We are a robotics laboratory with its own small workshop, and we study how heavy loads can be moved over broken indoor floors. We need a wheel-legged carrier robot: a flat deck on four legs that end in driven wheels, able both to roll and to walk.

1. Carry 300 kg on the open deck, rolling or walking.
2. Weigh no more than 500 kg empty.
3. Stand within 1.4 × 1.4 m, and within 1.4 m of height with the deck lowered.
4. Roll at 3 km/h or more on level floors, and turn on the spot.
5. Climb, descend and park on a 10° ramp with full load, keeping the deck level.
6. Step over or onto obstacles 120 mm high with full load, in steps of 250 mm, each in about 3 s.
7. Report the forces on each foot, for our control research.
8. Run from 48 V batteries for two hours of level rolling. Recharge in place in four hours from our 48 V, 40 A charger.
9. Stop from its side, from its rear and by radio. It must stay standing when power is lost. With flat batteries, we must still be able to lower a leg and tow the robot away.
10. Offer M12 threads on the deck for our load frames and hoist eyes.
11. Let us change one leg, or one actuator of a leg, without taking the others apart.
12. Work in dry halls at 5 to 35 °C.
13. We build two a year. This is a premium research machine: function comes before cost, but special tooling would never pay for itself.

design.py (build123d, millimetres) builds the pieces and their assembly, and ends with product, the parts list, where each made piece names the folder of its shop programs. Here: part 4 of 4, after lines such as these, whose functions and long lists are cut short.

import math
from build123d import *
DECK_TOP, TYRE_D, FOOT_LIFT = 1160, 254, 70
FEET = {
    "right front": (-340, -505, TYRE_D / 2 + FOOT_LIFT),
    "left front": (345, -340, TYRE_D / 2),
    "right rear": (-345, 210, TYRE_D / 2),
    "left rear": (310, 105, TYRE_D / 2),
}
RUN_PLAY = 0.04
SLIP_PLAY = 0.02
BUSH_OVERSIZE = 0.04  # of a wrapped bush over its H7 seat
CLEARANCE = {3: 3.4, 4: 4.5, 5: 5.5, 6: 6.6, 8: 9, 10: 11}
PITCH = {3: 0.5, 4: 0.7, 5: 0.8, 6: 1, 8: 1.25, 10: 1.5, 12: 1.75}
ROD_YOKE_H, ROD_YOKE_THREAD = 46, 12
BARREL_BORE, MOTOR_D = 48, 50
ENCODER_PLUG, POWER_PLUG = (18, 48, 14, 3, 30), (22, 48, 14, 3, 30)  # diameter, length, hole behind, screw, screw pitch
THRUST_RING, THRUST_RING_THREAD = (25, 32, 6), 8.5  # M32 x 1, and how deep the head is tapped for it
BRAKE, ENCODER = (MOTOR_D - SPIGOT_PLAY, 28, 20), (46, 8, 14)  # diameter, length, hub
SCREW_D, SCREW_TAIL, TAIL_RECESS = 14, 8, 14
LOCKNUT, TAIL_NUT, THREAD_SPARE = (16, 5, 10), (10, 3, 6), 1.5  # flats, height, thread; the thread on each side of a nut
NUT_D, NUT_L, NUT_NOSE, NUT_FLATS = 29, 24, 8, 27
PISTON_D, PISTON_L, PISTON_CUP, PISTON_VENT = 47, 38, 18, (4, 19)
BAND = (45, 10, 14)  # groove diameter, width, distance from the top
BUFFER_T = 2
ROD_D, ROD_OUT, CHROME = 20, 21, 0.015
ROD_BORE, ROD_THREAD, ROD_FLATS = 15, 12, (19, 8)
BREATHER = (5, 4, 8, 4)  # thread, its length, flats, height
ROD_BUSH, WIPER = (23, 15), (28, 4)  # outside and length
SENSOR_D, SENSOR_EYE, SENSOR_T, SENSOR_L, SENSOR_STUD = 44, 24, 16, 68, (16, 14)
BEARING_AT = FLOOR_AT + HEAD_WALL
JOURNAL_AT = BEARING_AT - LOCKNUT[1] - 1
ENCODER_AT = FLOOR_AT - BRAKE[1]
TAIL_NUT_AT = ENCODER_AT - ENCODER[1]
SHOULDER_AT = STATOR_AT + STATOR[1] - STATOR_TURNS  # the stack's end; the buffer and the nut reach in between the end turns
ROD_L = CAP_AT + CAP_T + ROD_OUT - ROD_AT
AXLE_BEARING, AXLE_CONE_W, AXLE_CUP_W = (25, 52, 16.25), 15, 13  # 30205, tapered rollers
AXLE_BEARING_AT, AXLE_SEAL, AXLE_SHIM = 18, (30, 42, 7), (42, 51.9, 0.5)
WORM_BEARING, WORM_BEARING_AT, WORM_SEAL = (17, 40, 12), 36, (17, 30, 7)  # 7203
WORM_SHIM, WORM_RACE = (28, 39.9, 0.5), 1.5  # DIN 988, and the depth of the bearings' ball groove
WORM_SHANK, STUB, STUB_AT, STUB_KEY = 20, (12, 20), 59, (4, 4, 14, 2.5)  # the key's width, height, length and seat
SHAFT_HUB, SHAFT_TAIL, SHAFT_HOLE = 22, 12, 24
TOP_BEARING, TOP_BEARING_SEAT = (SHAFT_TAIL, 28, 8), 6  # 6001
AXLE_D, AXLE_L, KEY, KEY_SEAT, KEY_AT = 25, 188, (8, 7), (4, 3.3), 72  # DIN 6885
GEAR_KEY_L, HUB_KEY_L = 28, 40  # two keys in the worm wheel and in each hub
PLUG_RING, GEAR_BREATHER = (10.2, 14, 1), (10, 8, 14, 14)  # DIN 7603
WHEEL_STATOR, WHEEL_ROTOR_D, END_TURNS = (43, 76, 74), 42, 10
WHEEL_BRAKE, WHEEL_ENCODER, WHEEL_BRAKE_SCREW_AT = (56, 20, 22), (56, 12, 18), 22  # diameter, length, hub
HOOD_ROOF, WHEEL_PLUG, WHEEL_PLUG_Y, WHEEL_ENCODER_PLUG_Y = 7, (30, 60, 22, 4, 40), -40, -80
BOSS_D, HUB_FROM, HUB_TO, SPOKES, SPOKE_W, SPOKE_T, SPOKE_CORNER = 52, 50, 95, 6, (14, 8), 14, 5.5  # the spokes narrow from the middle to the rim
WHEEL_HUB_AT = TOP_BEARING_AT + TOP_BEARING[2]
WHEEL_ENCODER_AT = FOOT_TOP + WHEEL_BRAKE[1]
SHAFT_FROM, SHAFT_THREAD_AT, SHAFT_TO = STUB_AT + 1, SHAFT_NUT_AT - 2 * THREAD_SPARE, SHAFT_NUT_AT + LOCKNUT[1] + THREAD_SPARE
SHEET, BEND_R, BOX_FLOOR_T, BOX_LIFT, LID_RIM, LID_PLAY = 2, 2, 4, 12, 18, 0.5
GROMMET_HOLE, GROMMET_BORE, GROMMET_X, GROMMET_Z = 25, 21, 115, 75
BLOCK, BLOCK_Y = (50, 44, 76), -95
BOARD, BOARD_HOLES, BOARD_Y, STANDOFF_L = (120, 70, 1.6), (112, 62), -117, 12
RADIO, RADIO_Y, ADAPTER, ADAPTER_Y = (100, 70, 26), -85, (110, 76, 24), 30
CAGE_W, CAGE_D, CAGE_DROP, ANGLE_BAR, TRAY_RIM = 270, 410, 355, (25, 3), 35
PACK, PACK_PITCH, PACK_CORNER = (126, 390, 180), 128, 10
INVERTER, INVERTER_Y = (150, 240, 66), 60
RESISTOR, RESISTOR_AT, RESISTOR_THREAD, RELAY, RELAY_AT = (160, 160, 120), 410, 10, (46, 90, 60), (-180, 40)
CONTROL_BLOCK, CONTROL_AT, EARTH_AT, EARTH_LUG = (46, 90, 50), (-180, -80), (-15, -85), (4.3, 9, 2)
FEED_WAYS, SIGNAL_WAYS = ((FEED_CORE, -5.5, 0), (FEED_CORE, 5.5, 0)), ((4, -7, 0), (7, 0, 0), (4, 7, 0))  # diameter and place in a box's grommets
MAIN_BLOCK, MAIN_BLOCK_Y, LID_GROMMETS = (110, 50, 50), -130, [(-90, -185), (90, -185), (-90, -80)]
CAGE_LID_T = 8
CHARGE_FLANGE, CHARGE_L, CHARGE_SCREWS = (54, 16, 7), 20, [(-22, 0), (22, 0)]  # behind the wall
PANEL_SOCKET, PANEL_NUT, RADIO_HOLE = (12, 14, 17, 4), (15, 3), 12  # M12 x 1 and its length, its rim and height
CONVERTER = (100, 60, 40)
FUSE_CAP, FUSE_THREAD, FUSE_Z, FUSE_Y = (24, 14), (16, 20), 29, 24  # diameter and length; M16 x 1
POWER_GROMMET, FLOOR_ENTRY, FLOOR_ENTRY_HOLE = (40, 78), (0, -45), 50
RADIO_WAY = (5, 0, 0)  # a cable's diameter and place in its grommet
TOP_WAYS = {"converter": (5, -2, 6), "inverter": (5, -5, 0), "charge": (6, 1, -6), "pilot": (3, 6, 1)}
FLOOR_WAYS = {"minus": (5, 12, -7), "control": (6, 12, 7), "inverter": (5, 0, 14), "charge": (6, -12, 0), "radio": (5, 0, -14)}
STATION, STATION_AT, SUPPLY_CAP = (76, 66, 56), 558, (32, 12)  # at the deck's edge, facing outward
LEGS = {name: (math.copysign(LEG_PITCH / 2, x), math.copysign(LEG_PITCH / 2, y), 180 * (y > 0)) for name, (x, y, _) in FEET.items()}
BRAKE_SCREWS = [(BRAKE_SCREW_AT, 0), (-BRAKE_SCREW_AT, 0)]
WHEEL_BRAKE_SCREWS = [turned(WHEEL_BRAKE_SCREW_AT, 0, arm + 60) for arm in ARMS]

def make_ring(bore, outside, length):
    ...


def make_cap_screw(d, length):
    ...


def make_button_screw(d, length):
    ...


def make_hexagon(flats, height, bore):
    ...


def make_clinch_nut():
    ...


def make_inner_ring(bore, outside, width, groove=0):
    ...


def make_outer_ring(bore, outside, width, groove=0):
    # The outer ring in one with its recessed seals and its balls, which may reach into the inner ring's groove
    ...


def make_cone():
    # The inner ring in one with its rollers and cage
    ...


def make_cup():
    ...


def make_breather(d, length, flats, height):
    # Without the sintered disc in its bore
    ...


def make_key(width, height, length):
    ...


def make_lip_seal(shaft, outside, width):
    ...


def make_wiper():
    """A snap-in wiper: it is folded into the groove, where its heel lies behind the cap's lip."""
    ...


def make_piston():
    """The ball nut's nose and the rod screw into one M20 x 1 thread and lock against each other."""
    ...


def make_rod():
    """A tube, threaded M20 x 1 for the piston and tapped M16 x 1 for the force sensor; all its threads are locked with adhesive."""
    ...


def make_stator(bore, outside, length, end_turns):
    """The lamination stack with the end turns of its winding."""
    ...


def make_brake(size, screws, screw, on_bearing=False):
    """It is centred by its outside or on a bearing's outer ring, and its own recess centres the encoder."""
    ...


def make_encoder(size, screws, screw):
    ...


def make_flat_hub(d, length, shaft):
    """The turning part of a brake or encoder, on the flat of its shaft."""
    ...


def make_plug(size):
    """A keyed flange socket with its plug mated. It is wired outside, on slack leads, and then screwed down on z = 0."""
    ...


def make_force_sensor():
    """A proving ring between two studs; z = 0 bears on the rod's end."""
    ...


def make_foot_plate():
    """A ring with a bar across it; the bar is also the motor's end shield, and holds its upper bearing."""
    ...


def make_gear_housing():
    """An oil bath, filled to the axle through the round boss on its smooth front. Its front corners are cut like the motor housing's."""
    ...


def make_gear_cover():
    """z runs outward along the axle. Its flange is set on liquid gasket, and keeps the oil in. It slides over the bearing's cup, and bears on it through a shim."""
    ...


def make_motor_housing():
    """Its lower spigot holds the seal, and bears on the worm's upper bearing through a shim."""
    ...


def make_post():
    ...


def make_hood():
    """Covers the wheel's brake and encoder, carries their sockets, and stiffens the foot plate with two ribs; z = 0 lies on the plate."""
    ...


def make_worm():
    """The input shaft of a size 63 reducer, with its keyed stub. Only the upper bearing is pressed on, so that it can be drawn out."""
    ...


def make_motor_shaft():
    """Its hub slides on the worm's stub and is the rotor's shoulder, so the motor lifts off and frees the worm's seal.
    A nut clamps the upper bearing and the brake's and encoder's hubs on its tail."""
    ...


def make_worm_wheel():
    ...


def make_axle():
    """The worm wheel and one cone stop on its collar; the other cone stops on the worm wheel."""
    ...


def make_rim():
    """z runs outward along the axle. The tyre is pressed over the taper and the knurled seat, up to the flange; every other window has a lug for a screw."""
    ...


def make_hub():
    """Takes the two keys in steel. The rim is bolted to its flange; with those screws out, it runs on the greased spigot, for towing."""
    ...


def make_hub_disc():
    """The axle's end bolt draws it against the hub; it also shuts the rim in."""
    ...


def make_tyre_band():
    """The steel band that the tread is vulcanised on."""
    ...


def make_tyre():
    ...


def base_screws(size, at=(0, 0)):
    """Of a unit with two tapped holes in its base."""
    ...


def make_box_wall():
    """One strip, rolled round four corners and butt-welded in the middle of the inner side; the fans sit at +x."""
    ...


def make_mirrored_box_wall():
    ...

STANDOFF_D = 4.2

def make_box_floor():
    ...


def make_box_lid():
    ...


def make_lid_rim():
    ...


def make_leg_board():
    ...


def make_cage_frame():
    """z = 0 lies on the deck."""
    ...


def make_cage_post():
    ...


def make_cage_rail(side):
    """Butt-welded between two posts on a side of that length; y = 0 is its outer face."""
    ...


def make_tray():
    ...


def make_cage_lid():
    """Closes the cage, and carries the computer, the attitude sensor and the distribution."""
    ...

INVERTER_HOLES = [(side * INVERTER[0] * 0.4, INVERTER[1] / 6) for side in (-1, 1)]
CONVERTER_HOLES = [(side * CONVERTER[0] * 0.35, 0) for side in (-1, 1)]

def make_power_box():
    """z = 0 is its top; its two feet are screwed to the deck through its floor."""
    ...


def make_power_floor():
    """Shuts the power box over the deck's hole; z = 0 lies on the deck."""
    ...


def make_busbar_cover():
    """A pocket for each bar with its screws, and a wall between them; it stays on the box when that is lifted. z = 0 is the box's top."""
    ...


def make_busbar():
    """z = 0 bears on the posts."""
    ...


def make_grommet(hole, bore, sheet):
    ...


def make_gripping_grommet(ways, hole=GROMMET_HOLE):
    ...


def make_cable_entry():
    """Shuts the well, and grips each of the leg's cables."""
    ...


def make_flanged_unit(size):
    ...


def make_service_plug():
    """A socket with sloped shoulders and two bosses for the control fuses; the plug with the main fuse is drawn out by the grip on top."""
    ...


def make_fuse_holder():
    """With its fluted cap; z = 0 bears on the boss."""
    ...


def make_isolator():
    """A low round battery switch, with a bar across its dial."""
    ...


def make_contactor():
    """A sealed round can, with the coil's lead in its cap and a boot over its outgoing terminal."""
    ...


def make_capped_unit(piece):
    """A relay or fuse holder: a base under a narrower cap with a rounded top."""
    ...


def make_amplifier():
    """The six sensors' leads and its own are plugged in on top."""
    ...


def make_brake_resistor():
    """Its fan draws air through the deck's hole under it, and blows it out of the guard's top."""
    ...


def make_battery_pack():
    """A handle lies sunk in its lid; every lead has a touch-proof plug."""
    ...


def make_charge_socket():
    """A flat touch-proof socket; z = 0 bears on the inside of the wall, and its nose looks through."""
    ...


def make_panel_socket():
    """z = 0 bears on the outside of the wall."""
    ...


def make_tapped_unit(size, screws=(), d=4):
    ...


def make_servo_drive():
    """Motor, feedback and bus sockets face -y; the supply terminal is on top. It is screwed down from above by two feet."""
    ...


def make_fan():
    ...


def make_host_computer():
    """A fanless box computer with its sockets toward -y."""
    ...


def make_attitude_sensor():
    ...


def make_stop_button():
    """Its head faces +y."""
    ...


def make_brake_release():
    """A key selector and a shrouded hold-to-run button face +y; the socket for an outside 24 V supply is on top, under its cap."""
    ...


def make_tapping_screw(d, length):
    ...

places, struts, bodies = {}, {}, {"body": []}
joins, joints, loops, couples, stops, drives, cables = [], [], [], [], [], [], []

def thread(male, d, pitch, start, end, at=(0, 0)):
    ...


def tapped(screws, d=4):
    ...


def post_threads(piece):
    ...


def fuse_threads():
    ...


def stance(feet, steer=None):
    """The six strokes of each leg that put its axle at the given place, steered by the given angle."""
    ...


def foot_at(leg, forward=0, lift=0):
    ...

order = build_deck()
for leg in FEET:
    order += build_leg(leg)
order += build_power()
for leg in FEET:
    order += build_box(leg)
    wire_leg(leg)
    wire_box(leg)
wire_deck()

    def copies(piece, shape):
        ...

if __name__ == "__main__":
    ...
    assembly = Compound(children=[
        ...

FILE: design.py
        *copies("Cylinder brake", make_brake(BRAKE, BRAKE_SCREWS, 3)),  # Cylinder brake
        *copies("Cylinder brake hub", make_flat_hub(BRAKE[2], JOURNAL_AT - ENCODER_AT, SCREW_TAIL)),  # Cylinder brake hub
        *copies("Cylinder encoder", make_encoder(ENCODER, BRAKE_SCREWS, 3)),  # Cylinder encoder
        *copies("Cylinder encoder hub", make_flat_hub(ENCODER[2], ENCODER[1], SCREW_TAIL)),  # Cylinder encoder hub
        *copies("Brake screw", make_cap_screw(3, 45)),  # Brake screw
        *copies("Cylinder plug", make_plug(POWER_PLUG)),  # Cylinder plug
        *copies("Encoder plug", make_plug(ENCODER_PLUG)),  # Encoder plug
        *copies("Plug screw", make_button_screw(3, 8)),  # Plug screw
        *copies("Piston", make_piston()),  # Piston
        *copies("Guide band", make_ring(BAND[0], BARREL_BORE - 0.1, BAND[1] - 0.2)),  # Guide band
        *copies("Upper buffer", make_ring(SCREW_D + 0.5, NUT_D - 2, BUFFER_T)),  # Upper buffer
        *copies("Lower buffer", make_ring(ROD_D + 2, 34, BUFFER_T)),  # Lower buffer
        *copies("Rod", make_rod()),  # Rod
        *copies("Rod bush", make_ring(ROD_D + SLIP_PLAY, ROD_BUSH[0] + BUSH_OVERSIZE, ROD_BUSH[1])),  # Rod bush
        *copies("Wiper", make_wiper()),  # Wiper
        *copies("Force sensor", make_force_sensor()),  # Force sensor
        *copies("Foot plate", make_foot_plate()),  # Foot plate
        *copies("Gear housing", make_gear_housing()),  # Gear housing
        *copies("Gear cover", make_gear_cover()),  # Gear cover
        *copies("Cover screw", make_button_screw(5, 16)),  # Cover screw
        *copies("Oil plug", make_button_screw(10, 10)),  # Oil plug
        *copies("Gear breather", make_breather(*GEAR_BREATHER)),  # Gear breather
        *copies("Plug ring", make_ring(*PLUG_RING)),  # Plug ring
        *copies("Motor housing", make_motor_housing()),  # Motor housing
        *copies("Post", make_post()),  # Post
        *copies("Hood", make_hood()),  # Hood
        *copies("Motor screw", make_cap_screw(6, 110)),  # Motor screw
        *copies("Keeper screw", make_cap_screw(6, 100)),  # Keeper screw
        *copies("Post screw", make_cap_screw(8, 110)),  # Post screw
        *copies("Wheel plug", make_plug(WHEEL_PLUG)),  # Wheel plug
        *copies("Worm", make_worm()),  # Worm
        *copies("Worm key", make_key(*STUB_KEY[:3])),  # Worm key
        *copies("Motor shaft", make_motor_shaft()),  # Motor shaft
        *copies("Motor bearing outer", make_outer_ring(*TOP_BEARING)),  # Motor bearing outer
        *copies("Motor bearing inner", make_inner_ring(*TOP_BEARING)),  # Motor bearing inner
        *copies("Worm wheel", make_worm_wheel()),  # Worm wheel
        *copies("Worm bearing outer", make_outer_ring(*WORM_BEARING, WORM_RACE)),  # Worm bearing outer
        *copies("Worm bearing inner", make_inner_ring(*WORM_BEARING, WORM_RACE)),  # Worm bearing inner
        *copies("Worm shim", make_ring(*WORM_SHIM)),  # Worm shim
        *copies("Worm seal", make_lip_seal(*WORM_SEAL)),  # Worm seal
        *copies("Wheel stator", make_stator(*WHEEL_STATOR, END_TURNS)),  # Wheel stator
        *copies("Wheel rotor", make_ring(WORM_BEARING[0] + RUN_PLAY, WHEEL_ROTOR_D, WHEEL_STATOR[2] - 2 * END_TURNS)),  # Wheel rotor
        *copies("Wheel brake", make_brake(WHEEL_BRAKE, WHEEL_BRAKE_SCREWS, 4, on_bearing=True)),  # Wheel brake
        *copies("Wheel brake hub", make_flat_hub(WHEEL_BRAKE[2], WHEEL_ENCODER_AT - WHEEL_HUB_AT, SHAFT_TAIL)),  # Wheel brake hub
        *copies("Wheel encoder", make_encoder(WHEEL_ENCODER, WHEEL_BRAKE_SCREWS, 4)),  # Wheel encoder
        *copies("Wheel encoder hub", make_flat_hub(WHEEL_ENCODER[2], WHEEL_ENCODER[1], SHAFT_TAIL)),  # Wheel encoder hub
        *copies("Wheel brake screw", make_cap_screw(4, 40)),  # Wheel brake screw
        *copies("Axle", make_axle()),  # Axle
        *copies("Gear key", make_key(*KEY, GEAR_KEY_L)),  # Gear key
        *copies("Hub key", make_key(*KEY, HUB_KEY_L)),  # Hub key
        *copies("Axle bearing outer", make_cup()),  # Axle bearing outer
        *copies("Axle bearing inner", make_cone()),  # Axle bearing inner
        *copies("Axle shim", make_ring(*AXLE_SHIM)),  # Axle shim
        *copies("Axle seal", make_lip_seal(*AXLE_SEAL)),  # Axle seal
        *copies("Seal sleeve", make_ring(AXLE_D, AXLE_SEAL[0], HUB_FROM - AXLE_BEARING_AT - AXLE_CONE_W)),  # Seal sleeve
        *copies("Rim", make_rim()),  # Rim
        *copies("Hub", make_hub()),  # Hub
        *copies("Tyre", make_tyre()),  # Tyre
        *copies("Steel band", make_tyre_band()),  # Steel band
        *copies("Wheel screw", make_cap_screw(8, 16)),  # Wheel screw
        *copies("Hub disc", make_hub_disc()),  # Hub disc
        *copies("Hub bolt", make_cap_screw(10, 25)),  # Hub bolt
        *copies("Bridge amplifier", make_amplifier()),  # Bridge amplifier
        *copies("Box wall", make_box_wall()),  # Box wall
        *copies("Mirrored box wall", make_mirrored_box_wall()),  # Mirrored box wall
        *copies("Box floor", make_box_floor()),  # Box floor
        *copies("Box lid", make_box_lid()),  # Box lid
        *copies("Lid rim", make_lid_rim()),  # Lid rim
        *copies("Box spacer", make_ring(CLEARANCE[6], 16, BOX_LIFT)),  # Box spacer
        *copies("Box screw", make_cap_screw(6, 25)),  # Box screw
        *copies("Cable entry", make_cable_entry()),  # Cable entry
        *copies("Clinch nut", make_clinch_nut()),  # Clinch nut
        *copies("Grommet", make_gripping_grommet(TOP_WAYS.values())),  # Grommet
        *copies("Radio grommet", make_gripping_grommet([RADIO_WAY], RADIO_HOLE)),  # Radio grommet
        *copies("Floor grommet", make_gripping_grommet(FLOOR_WAYS.values(), FLOOR_ENTRY_HOLE)),  # Floor grommet
        *copies("Feed grommet", make_gripping_grommet(FEED_WAYS)),  # Feed grommet
        *copies("Signal grommet", make_gripping_grommet(SIGNAL_WAYS)),  # Signal grommet
        *copies("Lid grommet", make_grommet(GROMMET_HOLE, GROMMET_BORE, CAGE_LID_T)),  # Lid grommet
        *copies("Fan", make_fan()),  # Fan
        *copies("Fan screw", make_tapping_screw(4.8, 12)),  # Fan screw
        *copies("Servo drive", make_servo_drive()),  # Servo drive
        *copies("Distribution block", make_flanged_unit(BLOCK)),  # Distribution block
        *copies("Unit screw", make_button_screw(4, 8)),  # Unit screw
        *copies("Flange screw", make_button_screw(4, 10)),  # Flange screw
        *copies("Inverter screw", make_button_screw(4, 16)),  # Inverter screw
        *copies("Leg board", make_leg_board()),  # Leg board
        *copies("Standoff", make_ring(3, STANDOFF_D, STANDOFF_L)),  # Standoff
        *copies("Board screw", make_button_screw(3, 8)),  # Board screw
        *copies("Radio", make_tapped_unit(RADIO)),  # Radio
        *copies("Bus adapter", make_tapped_unit(ADAPTER)),  # Bus adapter
        *copies("Cage frame", make_cage_frame()),  # Cage frame
        *copies("Cage post", make_cage_post()),  # Cage post
        *copies("End rail", make_cage_rail(CAGE_W)),  # End rail
        *copies("Side rail", make_cage_rail(CAGE_D)),  # Side rail
        *copies("Tray", make_tray()),  # Tray
        *copies("Battery pack", make_battery_pack()),  # Battery pack
        *copies("Pack screw", make_button_screw(8, 16)),  # Pack screw
        *copies("Cage lid", make_cage_lid()),  # Cage lid
        *copies("Frame screw", make_cap_screw(8, 25)),  # Frame screw
        *copies("Inverter", make_tapped_unit(INVERTER, INVERTER_HOLES)),  # Inverter
        *copies("Host computer", make_host_computer()),  # Host computer
        *copies("Attitude sensor", make_attitude_sensor()),  # Attitude sensor
        *copies("Brake resistor", make_brake_resistor()),  # Brake resistor
        *copies("Safety relay", make_flanged_unit(RELAY)),  # Safety relay
        *copies("Control block", make_flanged_unit(CONTROL_BLOCK)),  # Control block
        *copies("Earth lug", make_ring(*EARTH_LUG)),  # Earth lug
        *copies("Main block", make_flanged_unit(MAIN_BLOCK)),  # Main block
        *copies("Power box", make_power_box()),  # Power box
        *copies("Power box floor", make_power_floor()),  # Power box floor
        *copies("Power box screw", make_button_screw(6, 16)),  # Power box screw
        *copies("Converter", make_tapped_unit(CONVERTER, CONVERTER_HOLES)),  # Converter
        *copies("Service plug", make_service_plug()),  # Service plug
        *copies("Isolator", make_isolator()),  # Isolator
        *copies("Contactor", make_contactor()),  # Contactor
        *copies("Control fuse", make_fuse_holder()),  # Control fuse
        *copies("Precharge relay", make_capped_unit("Precharge relay")),  # Precharge relay
        *copies("Charge fuse", make_capped_unit("Charge fuse")),  # Charge fuse
        *copies("Busbar", make_busbar()),  # Busbar
        *copies("Busbar screw", make_button_screw(8, 16)),  # Busbar screw
        *copies("Busbar cover", make_busbar_cover()),  # Busbar cover
        *copies("Busbar cover screw", make_tapping_screw(4.8, 12)),  # Busbar cover screw
        *copies("Charge socket", make_charge_socket()),  # Charge socket
        *copies("Outlet socket", make_panel_socket()),  # Outlet socket
        *copies("Outlet socket nut", make_hexagon(*PANEL_NUT, PANEL_SOCKET[0])),  # Outlet socket nut
        *copies("Stop button", make_stop_button()),  # Stop button
        *copies("Brake release", make_brake_release()),  # Brake release
        *copies("Stop button screw", make_cap_screw(4, 25)),  # Stop button screw
    ])

    square = {leg: at for name in FEET for leg, at in foot_at(name).items()}
    spot_turn = {leg: math.copysign(45, x * y) for leg, (x, y, _) in LEGS.items()}
    ROLL = 500
    spin = math.degrees(ROLL / (TYRE_D / 2))
    show = [
        {"move": stance(foot_at("right front", 160)), "seconds": 0.8},
        {"move": stance(foot_at("right rear", 100) | foot_at("left rear", 100)), "seconds": 0.7},
        {"move": stance(foot_at("left front", 120, 150)), "seconds": 1.1},
        {"move": stance(square), "seconds": 1.1},
        {"move": {"roll": ROLL, "right front wheel": spin}, "seconds": 1.5},
        {"move": stance(square, spot_turn), "seconds": 1},
    ]

    product = {
        "name": "Wheel-legged robot with four parallel legs",
        "yearly": 2,
        "pieces": {
            "Deck": {"folder": "deck", "material": "aluminium 6061-T6", "finish": "aluminium"},
            "Subframe": {"folder": "subframe", "material": "structural steel S355", "finish": "black paint"},
            "Subframe screw": {"bought": "ISO4762 M10x40"},
            "Leg plate": {"folder": "leg_plate", "material": "structural steel S355", "finish": "blackened steel"},
            "Leg dowel": {"bought": "ISO2338 8x30"},
            "Diamond pin": {"bought": "diamond locating pin 8 m6 x 30, hardened", "finish": "steel", "material": "steel", "grams": 9},
            "Leg screw": {"bought": "ISO4762 M8x30"},
            "Deck grommet": {"bought": "rubber edge grommet for a 150 mm hole", "finish": "black rubber", "material": "rubber", "grams": 60},
            "Upper yoke screw": {"bought": "ISO10642 M10x20"},
            "Lower yoke screw": {"bought": "ISO10642 M10x30"},
            "Base yoke": {"folder": "base_yoke", "material": "steel C45", "finish": "blackened steel"},
            "Cylinder yoke": {"folder": "cylinder_yoke", "material": "aluminium 7075-T6", "finish": "#1b1b1d anodised aluminium"},
            "Rod yoke": {"folder": "rod_yoke", "material": "steel C45", "finish": "blackened steel"},
            "Cross block": {"folder": "cross_block", "material": "steel C45", "finish": "blackened steel"},
            "Cross pin": {"folder": "cross_pin", "material": "case-hardening steel 16MnCr5", "finish": "steel"},
            "Lock pin": {"folder": "lock_pin", "material": "case-hardening steel 16MnCr5", "finish": "steel"},
            "Base bush": {"bought": "flanged PTFE-lined plain bush ISO 3547 12x14x7", "finish": "bronze", "material": "bronze", "grams": 3},
            "Yoke bush": {"bought": "flanged PTFE-lined plain bush ISO 3547 8x10x7.5", "finish": "bronze", "material": "bronze", "grams": 2},
            "Head": {"folder": "head", "material": "aluminium 6061-T6", "finish": "#1b1b1d anodised aluminium"},
            "Barrel": {"folder": "barrel", "material": "aluminium 6063-T6", "finish": "#5e5058 anodised aluminium"},
            "Front cap": {"folder": "front_cap", "material": "aluminium 6061-T6", "finish": "#1b1b1d anodised aluminium"},
            "Tie screw": {"bought": "ISO4762 M4x80", "finish": "blackened steel"},
            "Cap screw": {"bought": "ISO4762 M4x12", "finish": "blackened steel"},
            "Grease plug": {"bought": "ISO4026 M6x8", "finish": "blackened steel"},
            "Breather": {"bought": "sintered bronze breather filter M5", "finish": "bronze", "material": "bronze", "grams": 2, "threads": [thread(True, BREATHER[0], PITCH[5], 0, -BREATHER[1])]},
            "Cylinder stator": {"bought": "frameless servo motor 50x48, 48 V 400 W, 1.6 N m, to 4500 rpm, with thermistor", "finish": "copper", "material": "steel", "grams": 440},
            "Cylinder rotor": {"bought": "frameless servo motor 50x48, 48 V 400 W, 1.6 N m, to 4500 rpm, with thermistor", "finish": "steel", "material": "steel", "grams": 270},
            "Thrust bearing outer": {"bought": "double-row angular contact bearing 3200-2RS 10x30x14.3", "finish": "steel", "material": "steel", "grams": 38},
            "Thrust bearing inner": {"bought": "double-row angular contact bearing 3200-2RS 10x30x14.3", "finish": "steel", "material": "steel", "grams": 13},
            "Thrust ring": {"bought": "threaded retaining ring M32x1x6", "finish": "blackened steel", "material": "steel", "grams": 13, "threads": [thread(True, THRUST_RING[1], 1, 0, THRUST_RING[2])]},
            "Locknut": {"bought": "ISO4035 M10x0.75"},
            "Tail nut": {"bought": "ISO4035 M6"},
            "Ball screw": {"bought": "ball screw 14x4, 8.1 kN dynamic, with machined end and nut", "finish": "steel", "material": "steel", "grams": 380,
                           "threads": [thread(True, LOCKNUT[2], 0.75, JOURNAL_AT - SHOULDER_AT, BEARING_AT + 1 - SHOULDER_AT),
                                       thread(True, TAIL_NUT[2], 1, TAIL_NUT_AT - TAIL_NUT[1] - THREAD_SPARE - SHOULDER_AT, TAIL_NUT_AT + THREAD_SPARE - SHOULDER_AT)]},
            "Ball nut": {"bought": "ball screw 14x4, 8.1 kN dynamic, with machined end and nut", "finish": "steel", "material": "steel", "grams": 100, "threads": [thread(True, ROD_D, 1, NUT_L + NUT_NOSE, NUT_L)]},
            "Cylinder brake": {"bought": "permanent-magnet power-off brake 24 V 10 W, 4 N m", "finish": "blackened steel", "material": "steel", "grams": 280},
            "Cylinder brake hub": {"bought": "permanent-magnet power-off brake 24 V 10 W, 4 N m", "finish": "steel", "material": "steel", "grams": 50},
            "Cylinder encoder": {"bought": "hollow-shaft multi-turn encoder 5 V, 8 mm bore", "finish": "aluminium", "material": "aluminium", "grams": 20},
            "Cylinder encoder hub": {"bought": "hollow-shaft multi-turn encoder 5 V, 8 mm bore", "finish": "brass", "material": "brass", "grams": 7},
            "Brake screw": {"bought": "ISO4762 M3x45"},
            "Cylinder plug": {"bought": "keyed flange socket with plug, 8 poles, 60 V 20 A, 30 A peak", "finish": "nickel", "material": "brass", "grams": 75},
            "Encoder plug": {"bought": "keyed flange socket with plug, 12 poles, screened, 30 V 2 A", "finish": "nickel", "material": "brass", "grams": 50},
            "Plug screw": {"bought": "ISO7380 M3x8", "finish": "zinc steel"},
            "Piston": {"folder": "piston", "material": "aluminium 6061-T6", "finish": "aluminium", "threads": [thread(False, ROD_D, 1, PISTON_CUP, PISTON_L)]},
            "Guide band": {"bought": "slit PTFE guide band 48x45x9.8", "finish": "#b08d57 plastic", "material": "PTFE", "grams": 8, "flexible": True},
            "Upper buffer": {"bought": "polyurethane buffer washer 14.5x27x2", "finish": "#d9a520 rubber", "material": "rubber", "grams": 1},
            "Lower buffer": {"bought": "polyurethane buffer washer 22x34x2", "finish": "#d9a520 rubber", "material": "rubber", "grams": 1},
            "Rod": {"folder": "rod", "material": "steel C45", "finish": "chrome", "threads": [thread(True, ROD_D, 1, 0, ROD_THREAD), thread(False, SENSOR_STUD[0], 1, ROD_L, ROD_L - SENSOR_STUD[1] - 3)]},
            "Rod bush": {"bought": "wrapped plain bush ISO 3547 20x23x15", "finish": "bronze", "material": "bronze", "grams": 12},
            "Wiper": {"bought": "polyurethane snap-in rod wiper seal 20x28x4/7", "finish": "black rubber", "material": "rubber", "grams": 2},
            "Force sensor": {"bought": "ring load cell 10 kN, 10 V bridge, with plug", "finish": "blackened steel", "material": "steel", "grams": 170, "threads": [thread(True, SENSOR_STUD[0], 1, 0, -SENSOR_STUD[1]), thread(True, 10, 1.5, SENSOR_L, SENSOR_L + ROD_YOKE_THREAD)]},
            "Foot plate": {"folder": "foot_plate", "material": "aluminium 6061-T6", "finish": "aluminium"},
            "Gear housing": {"folder": "gear_housing", "material": "aluminium 6061-T6", "finish": "aluminium"},
            "Gear cover": {"folder": "gear_cover", "material": "aluminium 6061-T6", "finish": "#1b1b1d anodised aluminium"},
            "Cover screw": {"bought": "ISO7380 M5x16"},
            "Oil plug": {"bought": "ISO7380 M10x10", "finish": "zinc steel"},
            "Gear breather": {"bought": "gearbox breather M10", "finish": "brass", "material": "brass", "grams": 20, "threads": [thread(True, GEAR_BREATHER[0], PITCH[10], 0, -GEAR_BREATHER[1])]},
            "Plug ring": {"bought": "copper sealing ring DIN 7603 10x14x1", "finish": "copper", "material": "copper", "grams": 0.6},
            "Motor housing": {"folder": "motor_housing", "material": "aluminium 6061-T6", "finish": "aluminium"},
            "Post": {"folder": "post", "material": "aluminium 6061-T6", "finish": "#1b1b1d anodised aluminium"},
            "Hood": {"folder": "hood", "material": "aluminium 6061-T6", "finish": "aluminium"},
            "Motor screw": {"bought": "ISO4762 M6x110"},
            "Keeper screw": {"bought": "ISO4762 M6x100"},
            "Post screw": {"bought": "ISO4762 M8x110"},
            "Wheel plug": {"bought": "keyed flange socket with plug, 8 poles, 4 of them for 6 mm2, 60 V 46 A, 90 A peak", "finish": "nickel", "material": "brass", "grams": 160},
            "Worm": {"bought": "worm reducer gear set 40:1, module 2.5, 63 mm centres", "finish": "steel", "material": "steel", "grams": 320},
            "Worm wheel": {"bought": "worm reducer gear set 40:1, module 2.5, 63 mm centres", "finish": "bronze", "material": "bronze", "grams": 1500},
            "Worm key": {"bought": "parallel key DIN 6885 A 4x4x14", "finish": "steel", "material": "steel", "grams": 1.6},
            "Motor shaft": {"folder": "motor_shaft", "material": "alloy steel 42CrMo4", "finish": "steel", "threads": [thread(True, LOCKNUT[2], 0.75, SHAFT_TO, SHAFT_THREAD_AT + THREAD_SPARE)]},
            "Motor bearing outer": {"bought": "BEARING 6001"},
            "Motor bearing inner": {"bought": "BEARING 6001"},
            "Worm bearing outer": {"bought": "angular contact bearing 7203-2RS 17x40x12", "finish": "steel", "material": "steel", "grams": 47},
            "Worm bearing inner": {"bought": "angular contact bearing 7203-2RS 17x40x12", "finish": "steel", "material": "steel", "grams": 18},
            "Worm shim": {"bought": "shim ring DIN 988 28x40x0.5", "finish": "steel", "material": "steel", "grams": 2},
            "Worm seal": {"bought": "shaft seal DIN 3760 17x30x7", "finish": "black rubber", "material": "rubber FKM", "grams": 6},
            "Wheel stator": {"bought": "frameless servo motor 76 mm, 48 V 1200 W, 3.8 N m, with thermistor", "finish": "copper", "material": "steel", "grams": 1500},
            "Wheel rotor": {"bought": "frameless servo motor 76 mm, 48 V 1200 W, 3.8 N m, with thermistor", "finish": "steel", "material": "steel", "grams": 450},
            "Wheel brake": {"bought": "spring-applied power-off brake 24 V 10 W, 0.7 N m", "finish": "blackened steel", "material": "steel", "grams": 270},
            "Wheel brake hub": {"bought": "spring-applied power-off brake 24 V 10 W, 0.7 N m", "finish": "steel", "material": "steel", "grams": 40},
            "Wheel encoder": {"bought": "hollow-shaft encoder 5 V, 12 mm bore", "finish": "aluminium", "material": "aluminium", "grams": 50},
            "Wheel encoder hub": {"bought": "hollow-shaft encoder 5 V, 12 mm bore", "finish": "brass", "material": "brass", "grams": 14},
            "Wheel brake screw": {"bought": "ISO4762 M4x40"},
            "Axle": {"folder": "axle", "material": "alloy steel 42CrMo4", "finish": "steel"},
            "Gear key": {"bought": "parallel key DIN 6885 A 8x7x28", "finish": "steel", "material": "steel", "grams": 11.5},
            "Hub key": {"bought": "parallel key DIN 6885 A 8x7x40", "finish": "steel", "material": "steel", "grams": 17},
            "Axle bearing outer": {"bought": "tapered roller bearing 30205 25x52x16.25", "finish": "steel", "material": "steel", "grams": 52},
            "Axle bearing inner": {"bought": "tapered roller bearing 30205 25x52x16.25", "finish": "steel", "material": "steel", "grams": 100},
            "Axle shim": {"bought": "shim ring DIN 988 42x52x0.5", "finish": "steel", "material": "steel", "grams": 3},
            "Axle seal": {"bought": "shaft seal DIN 3760 30x42x7", "finish": "black rubber", "material": "rubber FKM", "grams": 9},
            "Seal sleeve": {"bought": "hardened sleeve IR 25x30x17", "finish": "steel", "material": "steel", "grams": 28},
            "Rim": {"folder": "rim", "material": "aluminium 6061-T6", "finish": "aluminium"},
            "Hub": {"folder": "hub", "material": "steel C45", "finish": "blackened steel"},
            "Tyre": {"bought": "solid 10 inch press-on tyre 254x56-160, vulcanised on a steel band", "finish": "black rubber", "material": "rubber", "grams": 1650},
            "Steel band": {"bought": "solid 10 inch press-on tyre 254x56-160, vulcanised on a steel band", "finish": "black paint", "material": "steel", "grams": 490},
            "Wheel screw": {"bought": "ISO4762 M8x16", "finish": "zinc steel"},
            "Hub disc": {"folder": "hub_disc", "material": "free-cutting steel 11SMnPb30", "finish": "zinc steel"},
            "Hub bolt": {"bought": "ISO4762 M10x25"},
            "Bridge amplifier": {"bought": "load cell amplifier, 6 channels, 24 V 2 W, with plugs", "finish": "aluminium", "material": "aluminium", "grams": 110},
            "Box wall": {"folder": "box_wall", "material": "steel DC01", "finish": "#e6e6e4 paint"},
            "Mirrored box wall": {"folder": "mirrored_box_wall", "material": "steel DC01", "finish": "#e6e6e4 paint"},
            "Box floor": {"folder": "box_floor", "material": "mild steel S235", "finish": "#e6e6e4 paint"},
            "Box lid": {"folder": "box_lid", "material": "steel DC01", "finish": "#e6e6e4 paint"},
            "Lid rim": {"folder": "lid_rim", "material": "steel DC01", "finish": "#e6e6e4 paint"},
            "Box spacer": {"bought": "aluminium spacer 6.6x16x12", "finish": "aluminium", "material": "aluminium", "grams": 5},
            "Box screw": {"bought": "ISO4762 M6x25"},
            "Cable entry": {"bought": "split cable entry grommet with strain relief, 16 ways, for a 110 mm hole", "finish": "black rubber", "material": "rubber", "grams": 120},
            "Clinch nut": {"bought": "CLINCH M4"},
            "Grommet": {"bought": "four-way cable grommet for a 25 mm hole", "finish": "black rubber", "material": "rubber", "grams": 3},
            "Radio grommet": {"bought": "one-way cable grommet for a 12 mm hole", "finish": "black rubber", "material": "rubber", "grams": 1},
            "Floor grommet": {"bought": "five-way cable grommet for a 50 mm hole", "finish": "black rubber", "material": "rubber", "grams": 13},
            "Feed grommet": {"bought": "two-way cable grommet for a 25 mm hole", "finish": "black rubber", "material": "rubber", "grams": 2.5},
            "Signal grommet": {"bought": "three-way cable grommet for a 25 mm hole", "finish": "black rubber", "material": "rubber", "grams": 3},
            "Lid grommet": {"bought": "rubber grommet for a 25 mm hole, 8 mm panel", "finish": "black rubber", "material": "rubber", "grams": 2},
            "Fan": {"bought": "fan 80x80x25, 24 V 3 W", "finish": "black plastic", "material": "PBT-GF30", "grams": 85},
            "Fan screw": {"bought": "TAPPING 4.8x12"},
            "Servo drive": {"bought": "servo drive 48 V, 30 A, 80 A peak, with brake output, dynamic brake, quick-stop input and safe torque off", "finish": "dark grey paint", "material": "aluminium", "grams": 650},
            "Distribution block": {"bought": "distribution block, 2 poles, 125 A, 7 fused ways", "finish": "grey plastic", "material": "PA6", "grams": 220},
            "Unit screw": {"bought": "ISO7380 M4x8", "finish": "zinc steel"},
            "Flange screw": {"bought": "ISO7380 M4x10", "finish": "zinc steel"},
            "Inverter screw": {"bought": "ISO7380 M4x16", "finish": "zinc steel"},
            "Leg board": {"folder": "leg_board", "material": "FR4", "finish": "green plastic"},
            "Standoff": {"bought": "STANDOFF M3x12"},
            "Board screw": {"bought": "ISO7380 M3x8", "finish": "zinc steel"},
            "Radio": {"bought": "wireless bridge with radio stop, 24 V 4 W", "finish": "dark grey plastic", "material": "ABS", "grams": 180},
            "Bus adapter": {"bought": "USB to CAN adapter 5 V 1 W", "finish": "dark grey plastic", "material": "ABS", "grams": 160},
            "Cage frame": {"folder": "cage_frame", "material": "mild steel S235", "finish": "#8d9092 paint"},
            "Cage post": {"folder": "cage_post", "material": "mild steel S235", "finish": "#8d9092 paint"},
            "End rail": {"folder": "end_rail", "material": "mild steel S235", "finish": "#8d9092 paint"},
            "Side rail": {"folder": "side_rail", "material": "mild steel S235", "finish": "#8d9092 paint"},
            "Tray": {"folder": "tray", "material": "steel DC01", "finish": "#8d9092 paint"},
            "Battery pack": {"bought": "lithium battery pack 48 V 55 Ah, 200 A, with protection, thermistor, handle and plugs", "finish": "#c8501e paint", "material": "steel", "grams": 18000, "threads": tapped(base_screws(PACK), 8)},
            "Pack screw": {"bought": "ISO7380 M8x16"},
            "Cage lid": {"folder": "cage_lid", "material": "aluminium 5052-H32", "finish": "aluminium"},
            "Frame screw": {"bought": "ISO4762 M8x25"},
            "Inverter": {"bought": "inverter 48 V to 230 V, 600 W, with fused output and earth terminal", "finish": "black paint", "material": "aluminium", "grams": 2600, "threads": tapped(INVERTER_HOLES)},

            "Host computer": {"bought": "fanless box computer 60 W", "finish": "black paint", "material": "aluminium", "grams": 3200},
            "Attitude sensor": {"bought": "attitude sensor 24 V 1 W, RS232", "finish": "aluminium", "material": "aluminium", "grams": 130},
            "Brake resistor": {"bought": "braking chopper with fan-cooled resistor in a guard, 48 V 800 W, 4 kW for 5 s", "finish": "aluminium", "material": "aluminium", "grams": 2400},
            "Safety relay": {"bought": "two-channel safety relay 24 V 3 W, with instant and delayed contacts", "finish": "yellow plastic", "material": "PA6", "grams": 240},
            "Control block": {"bought": "terminal block 24 V, 8 fused ways of 6 A, with signal terminals", "finish": "grey plastic", "material": "PA6", "grams": 180},
            "Earth lug": {"bought": "ring terminal M4 with toothed washer", "finish": "zinc steel", "material": "brass", "grams": 1},
            "Main block": {"bought": "distribution block, 2 poles, 400 A, 5 fused ways", "finish": "black plastic", "material": "PA6", "grams": 750},
            "Power box": {"folder": "power_box", "material": "steel DC01", "finish": "#e6e6e4 paint"},
            "Power box floor": {"folder": "power_box_floor", "material": "steel DC01", "finish": "#e6e6e4 paint"},
            "Power box screw": {"bought": "ISO7380 M6x16", "finish": "zinc steel"},
            "Converter": {"bought": "DC converter 48 V to 24 V, 480 W", "finish": "aluminium", "material": "aluminium", "grams": 480, "threads": tapped(CONVERTER_HOLES)},
            "Service plug": {"bought": "service plug with main fuse 80 V 300 A, in a socket with two auxiliary fuse ways", "finish": "#e88a30 plastic", "material": "PA6", "grams": 350, "threads": post_threads("Service plug") + fuse_threads()},
            "Isolator": {"bought": "battery isolator switch 48 V 300 A", "finish": "#c82838 plastic", "material": "PA6", "grams": 260, "threads": post_threads("Isolator")},
            "Contactor": {"bought": "contactor 48 V 300 A, coil 24 V", "finish": "black plastic", "material": "PA6", "grams": 430, "threads": post_threads("Contactor")},
            "Control fuse": {"bought": "screw-in fuse holder 58 V, with a fuse of 20 A", "finish": "black plastic", "material": "PA6", "grams": 20, "threads": [thread(True, FUSE_THREAD[0], 1, 0, -FUSE_THREAD[1])]},
            "Precharge relay": {"bought": "precharge relay with resistor 48 V 10 A", "finish": "black plastic", "material": "PA6", "grams": 120},
            "Charge fuse": {"bought": "fuse holder 58 V, with a fuse of 50 A", "finish": "black plastic", "material": "PA6", "grams": 60, "threads": post_threads("Charge fuse")},
            "Busbar": {"folder": "busbar", "material": "copper", "finish": "copper"},
            "Busbar screw": {"bought": "ISO7380 M8x16", "finish": "zinc steel"},
            "Busbar cover": {"folder": "busbar_cover", "material": "PA12", "finish": "white plastic"},  # the flame-retardant grade of the powder
            "Busbar cover screw": {"bought": "TAPPING 4.8x12"},
            "Charge socket": {"bought": "flat charge socket 60 V 50 A, keyed and touch-proof, with pilot contact", "finish": "black plastic", "material": "PA6", "grams": 25, "threads": [thread(False, 3, PITCH[3], 0, -CHARGE_FLANGE[2], at) for at in CHARGE_SCREWS]},
            "Outlet socket": {"bought": "panel socket 24 V 2 A, two poles, with resettable fuse", "finish": "dark grey plastic", "material": "PA6", "grams": 6, "threads": [thread(True, PANEL_SOCKET[0], 1, 0, -PANEL_SOCKET[1])]},
            "Outlet socket nut": {"bought": "panel nut M12x1", "finish": "nickel", "material": "brass", "grams": 2, "threads": [thread(False, PANEL_SOCKET[0], 1, 0, PANEL_NUT[1])]},
            "Stop button": {"bought": "emergency stop switch in its box, two channels, 24 V 3 A", "finish": "red plastic", "material": "PC", "grams": 190, "threads": tapped(base_screws(STATION))},
            "Brake release": {"bought": "control station 24 V 6 A, with five-way key selector, hold-to-run button and fused changeover supply socket", "finish": "grey plastic", "material": "PC", "grams": 260, "threads": tapped(base_screws(STATION))},
            "Stop button screw": {"bought": "ISO4762 M4x25"},
        },
        "bodies": bodies, "joins": joins, "joints": joints, "loops": loops, "couples": couples, "stops": stops, "drives": drives, "cables": cables,
        "order": order, "show": show, "balances": True,
        "rolls": {"along": [0, -1, 0], "wheels": [[f"{leg} wheel", copy] for leg, (_, _, z) in FEET.items() if z == TYRE_D / 2
                                                  for copy in bodies[f"{leg} wheel"] if copy.startswith("Tyre")]},
        "tools": [{"on": "Deck-1", "at": [0, 0, DECK_TOP], "payload_kg": 300}],
        "carries": [{"on": ["Deck-1"], "newtons": 2940}],
        "spec": {"grams": 450000, "volts": 48},
    }
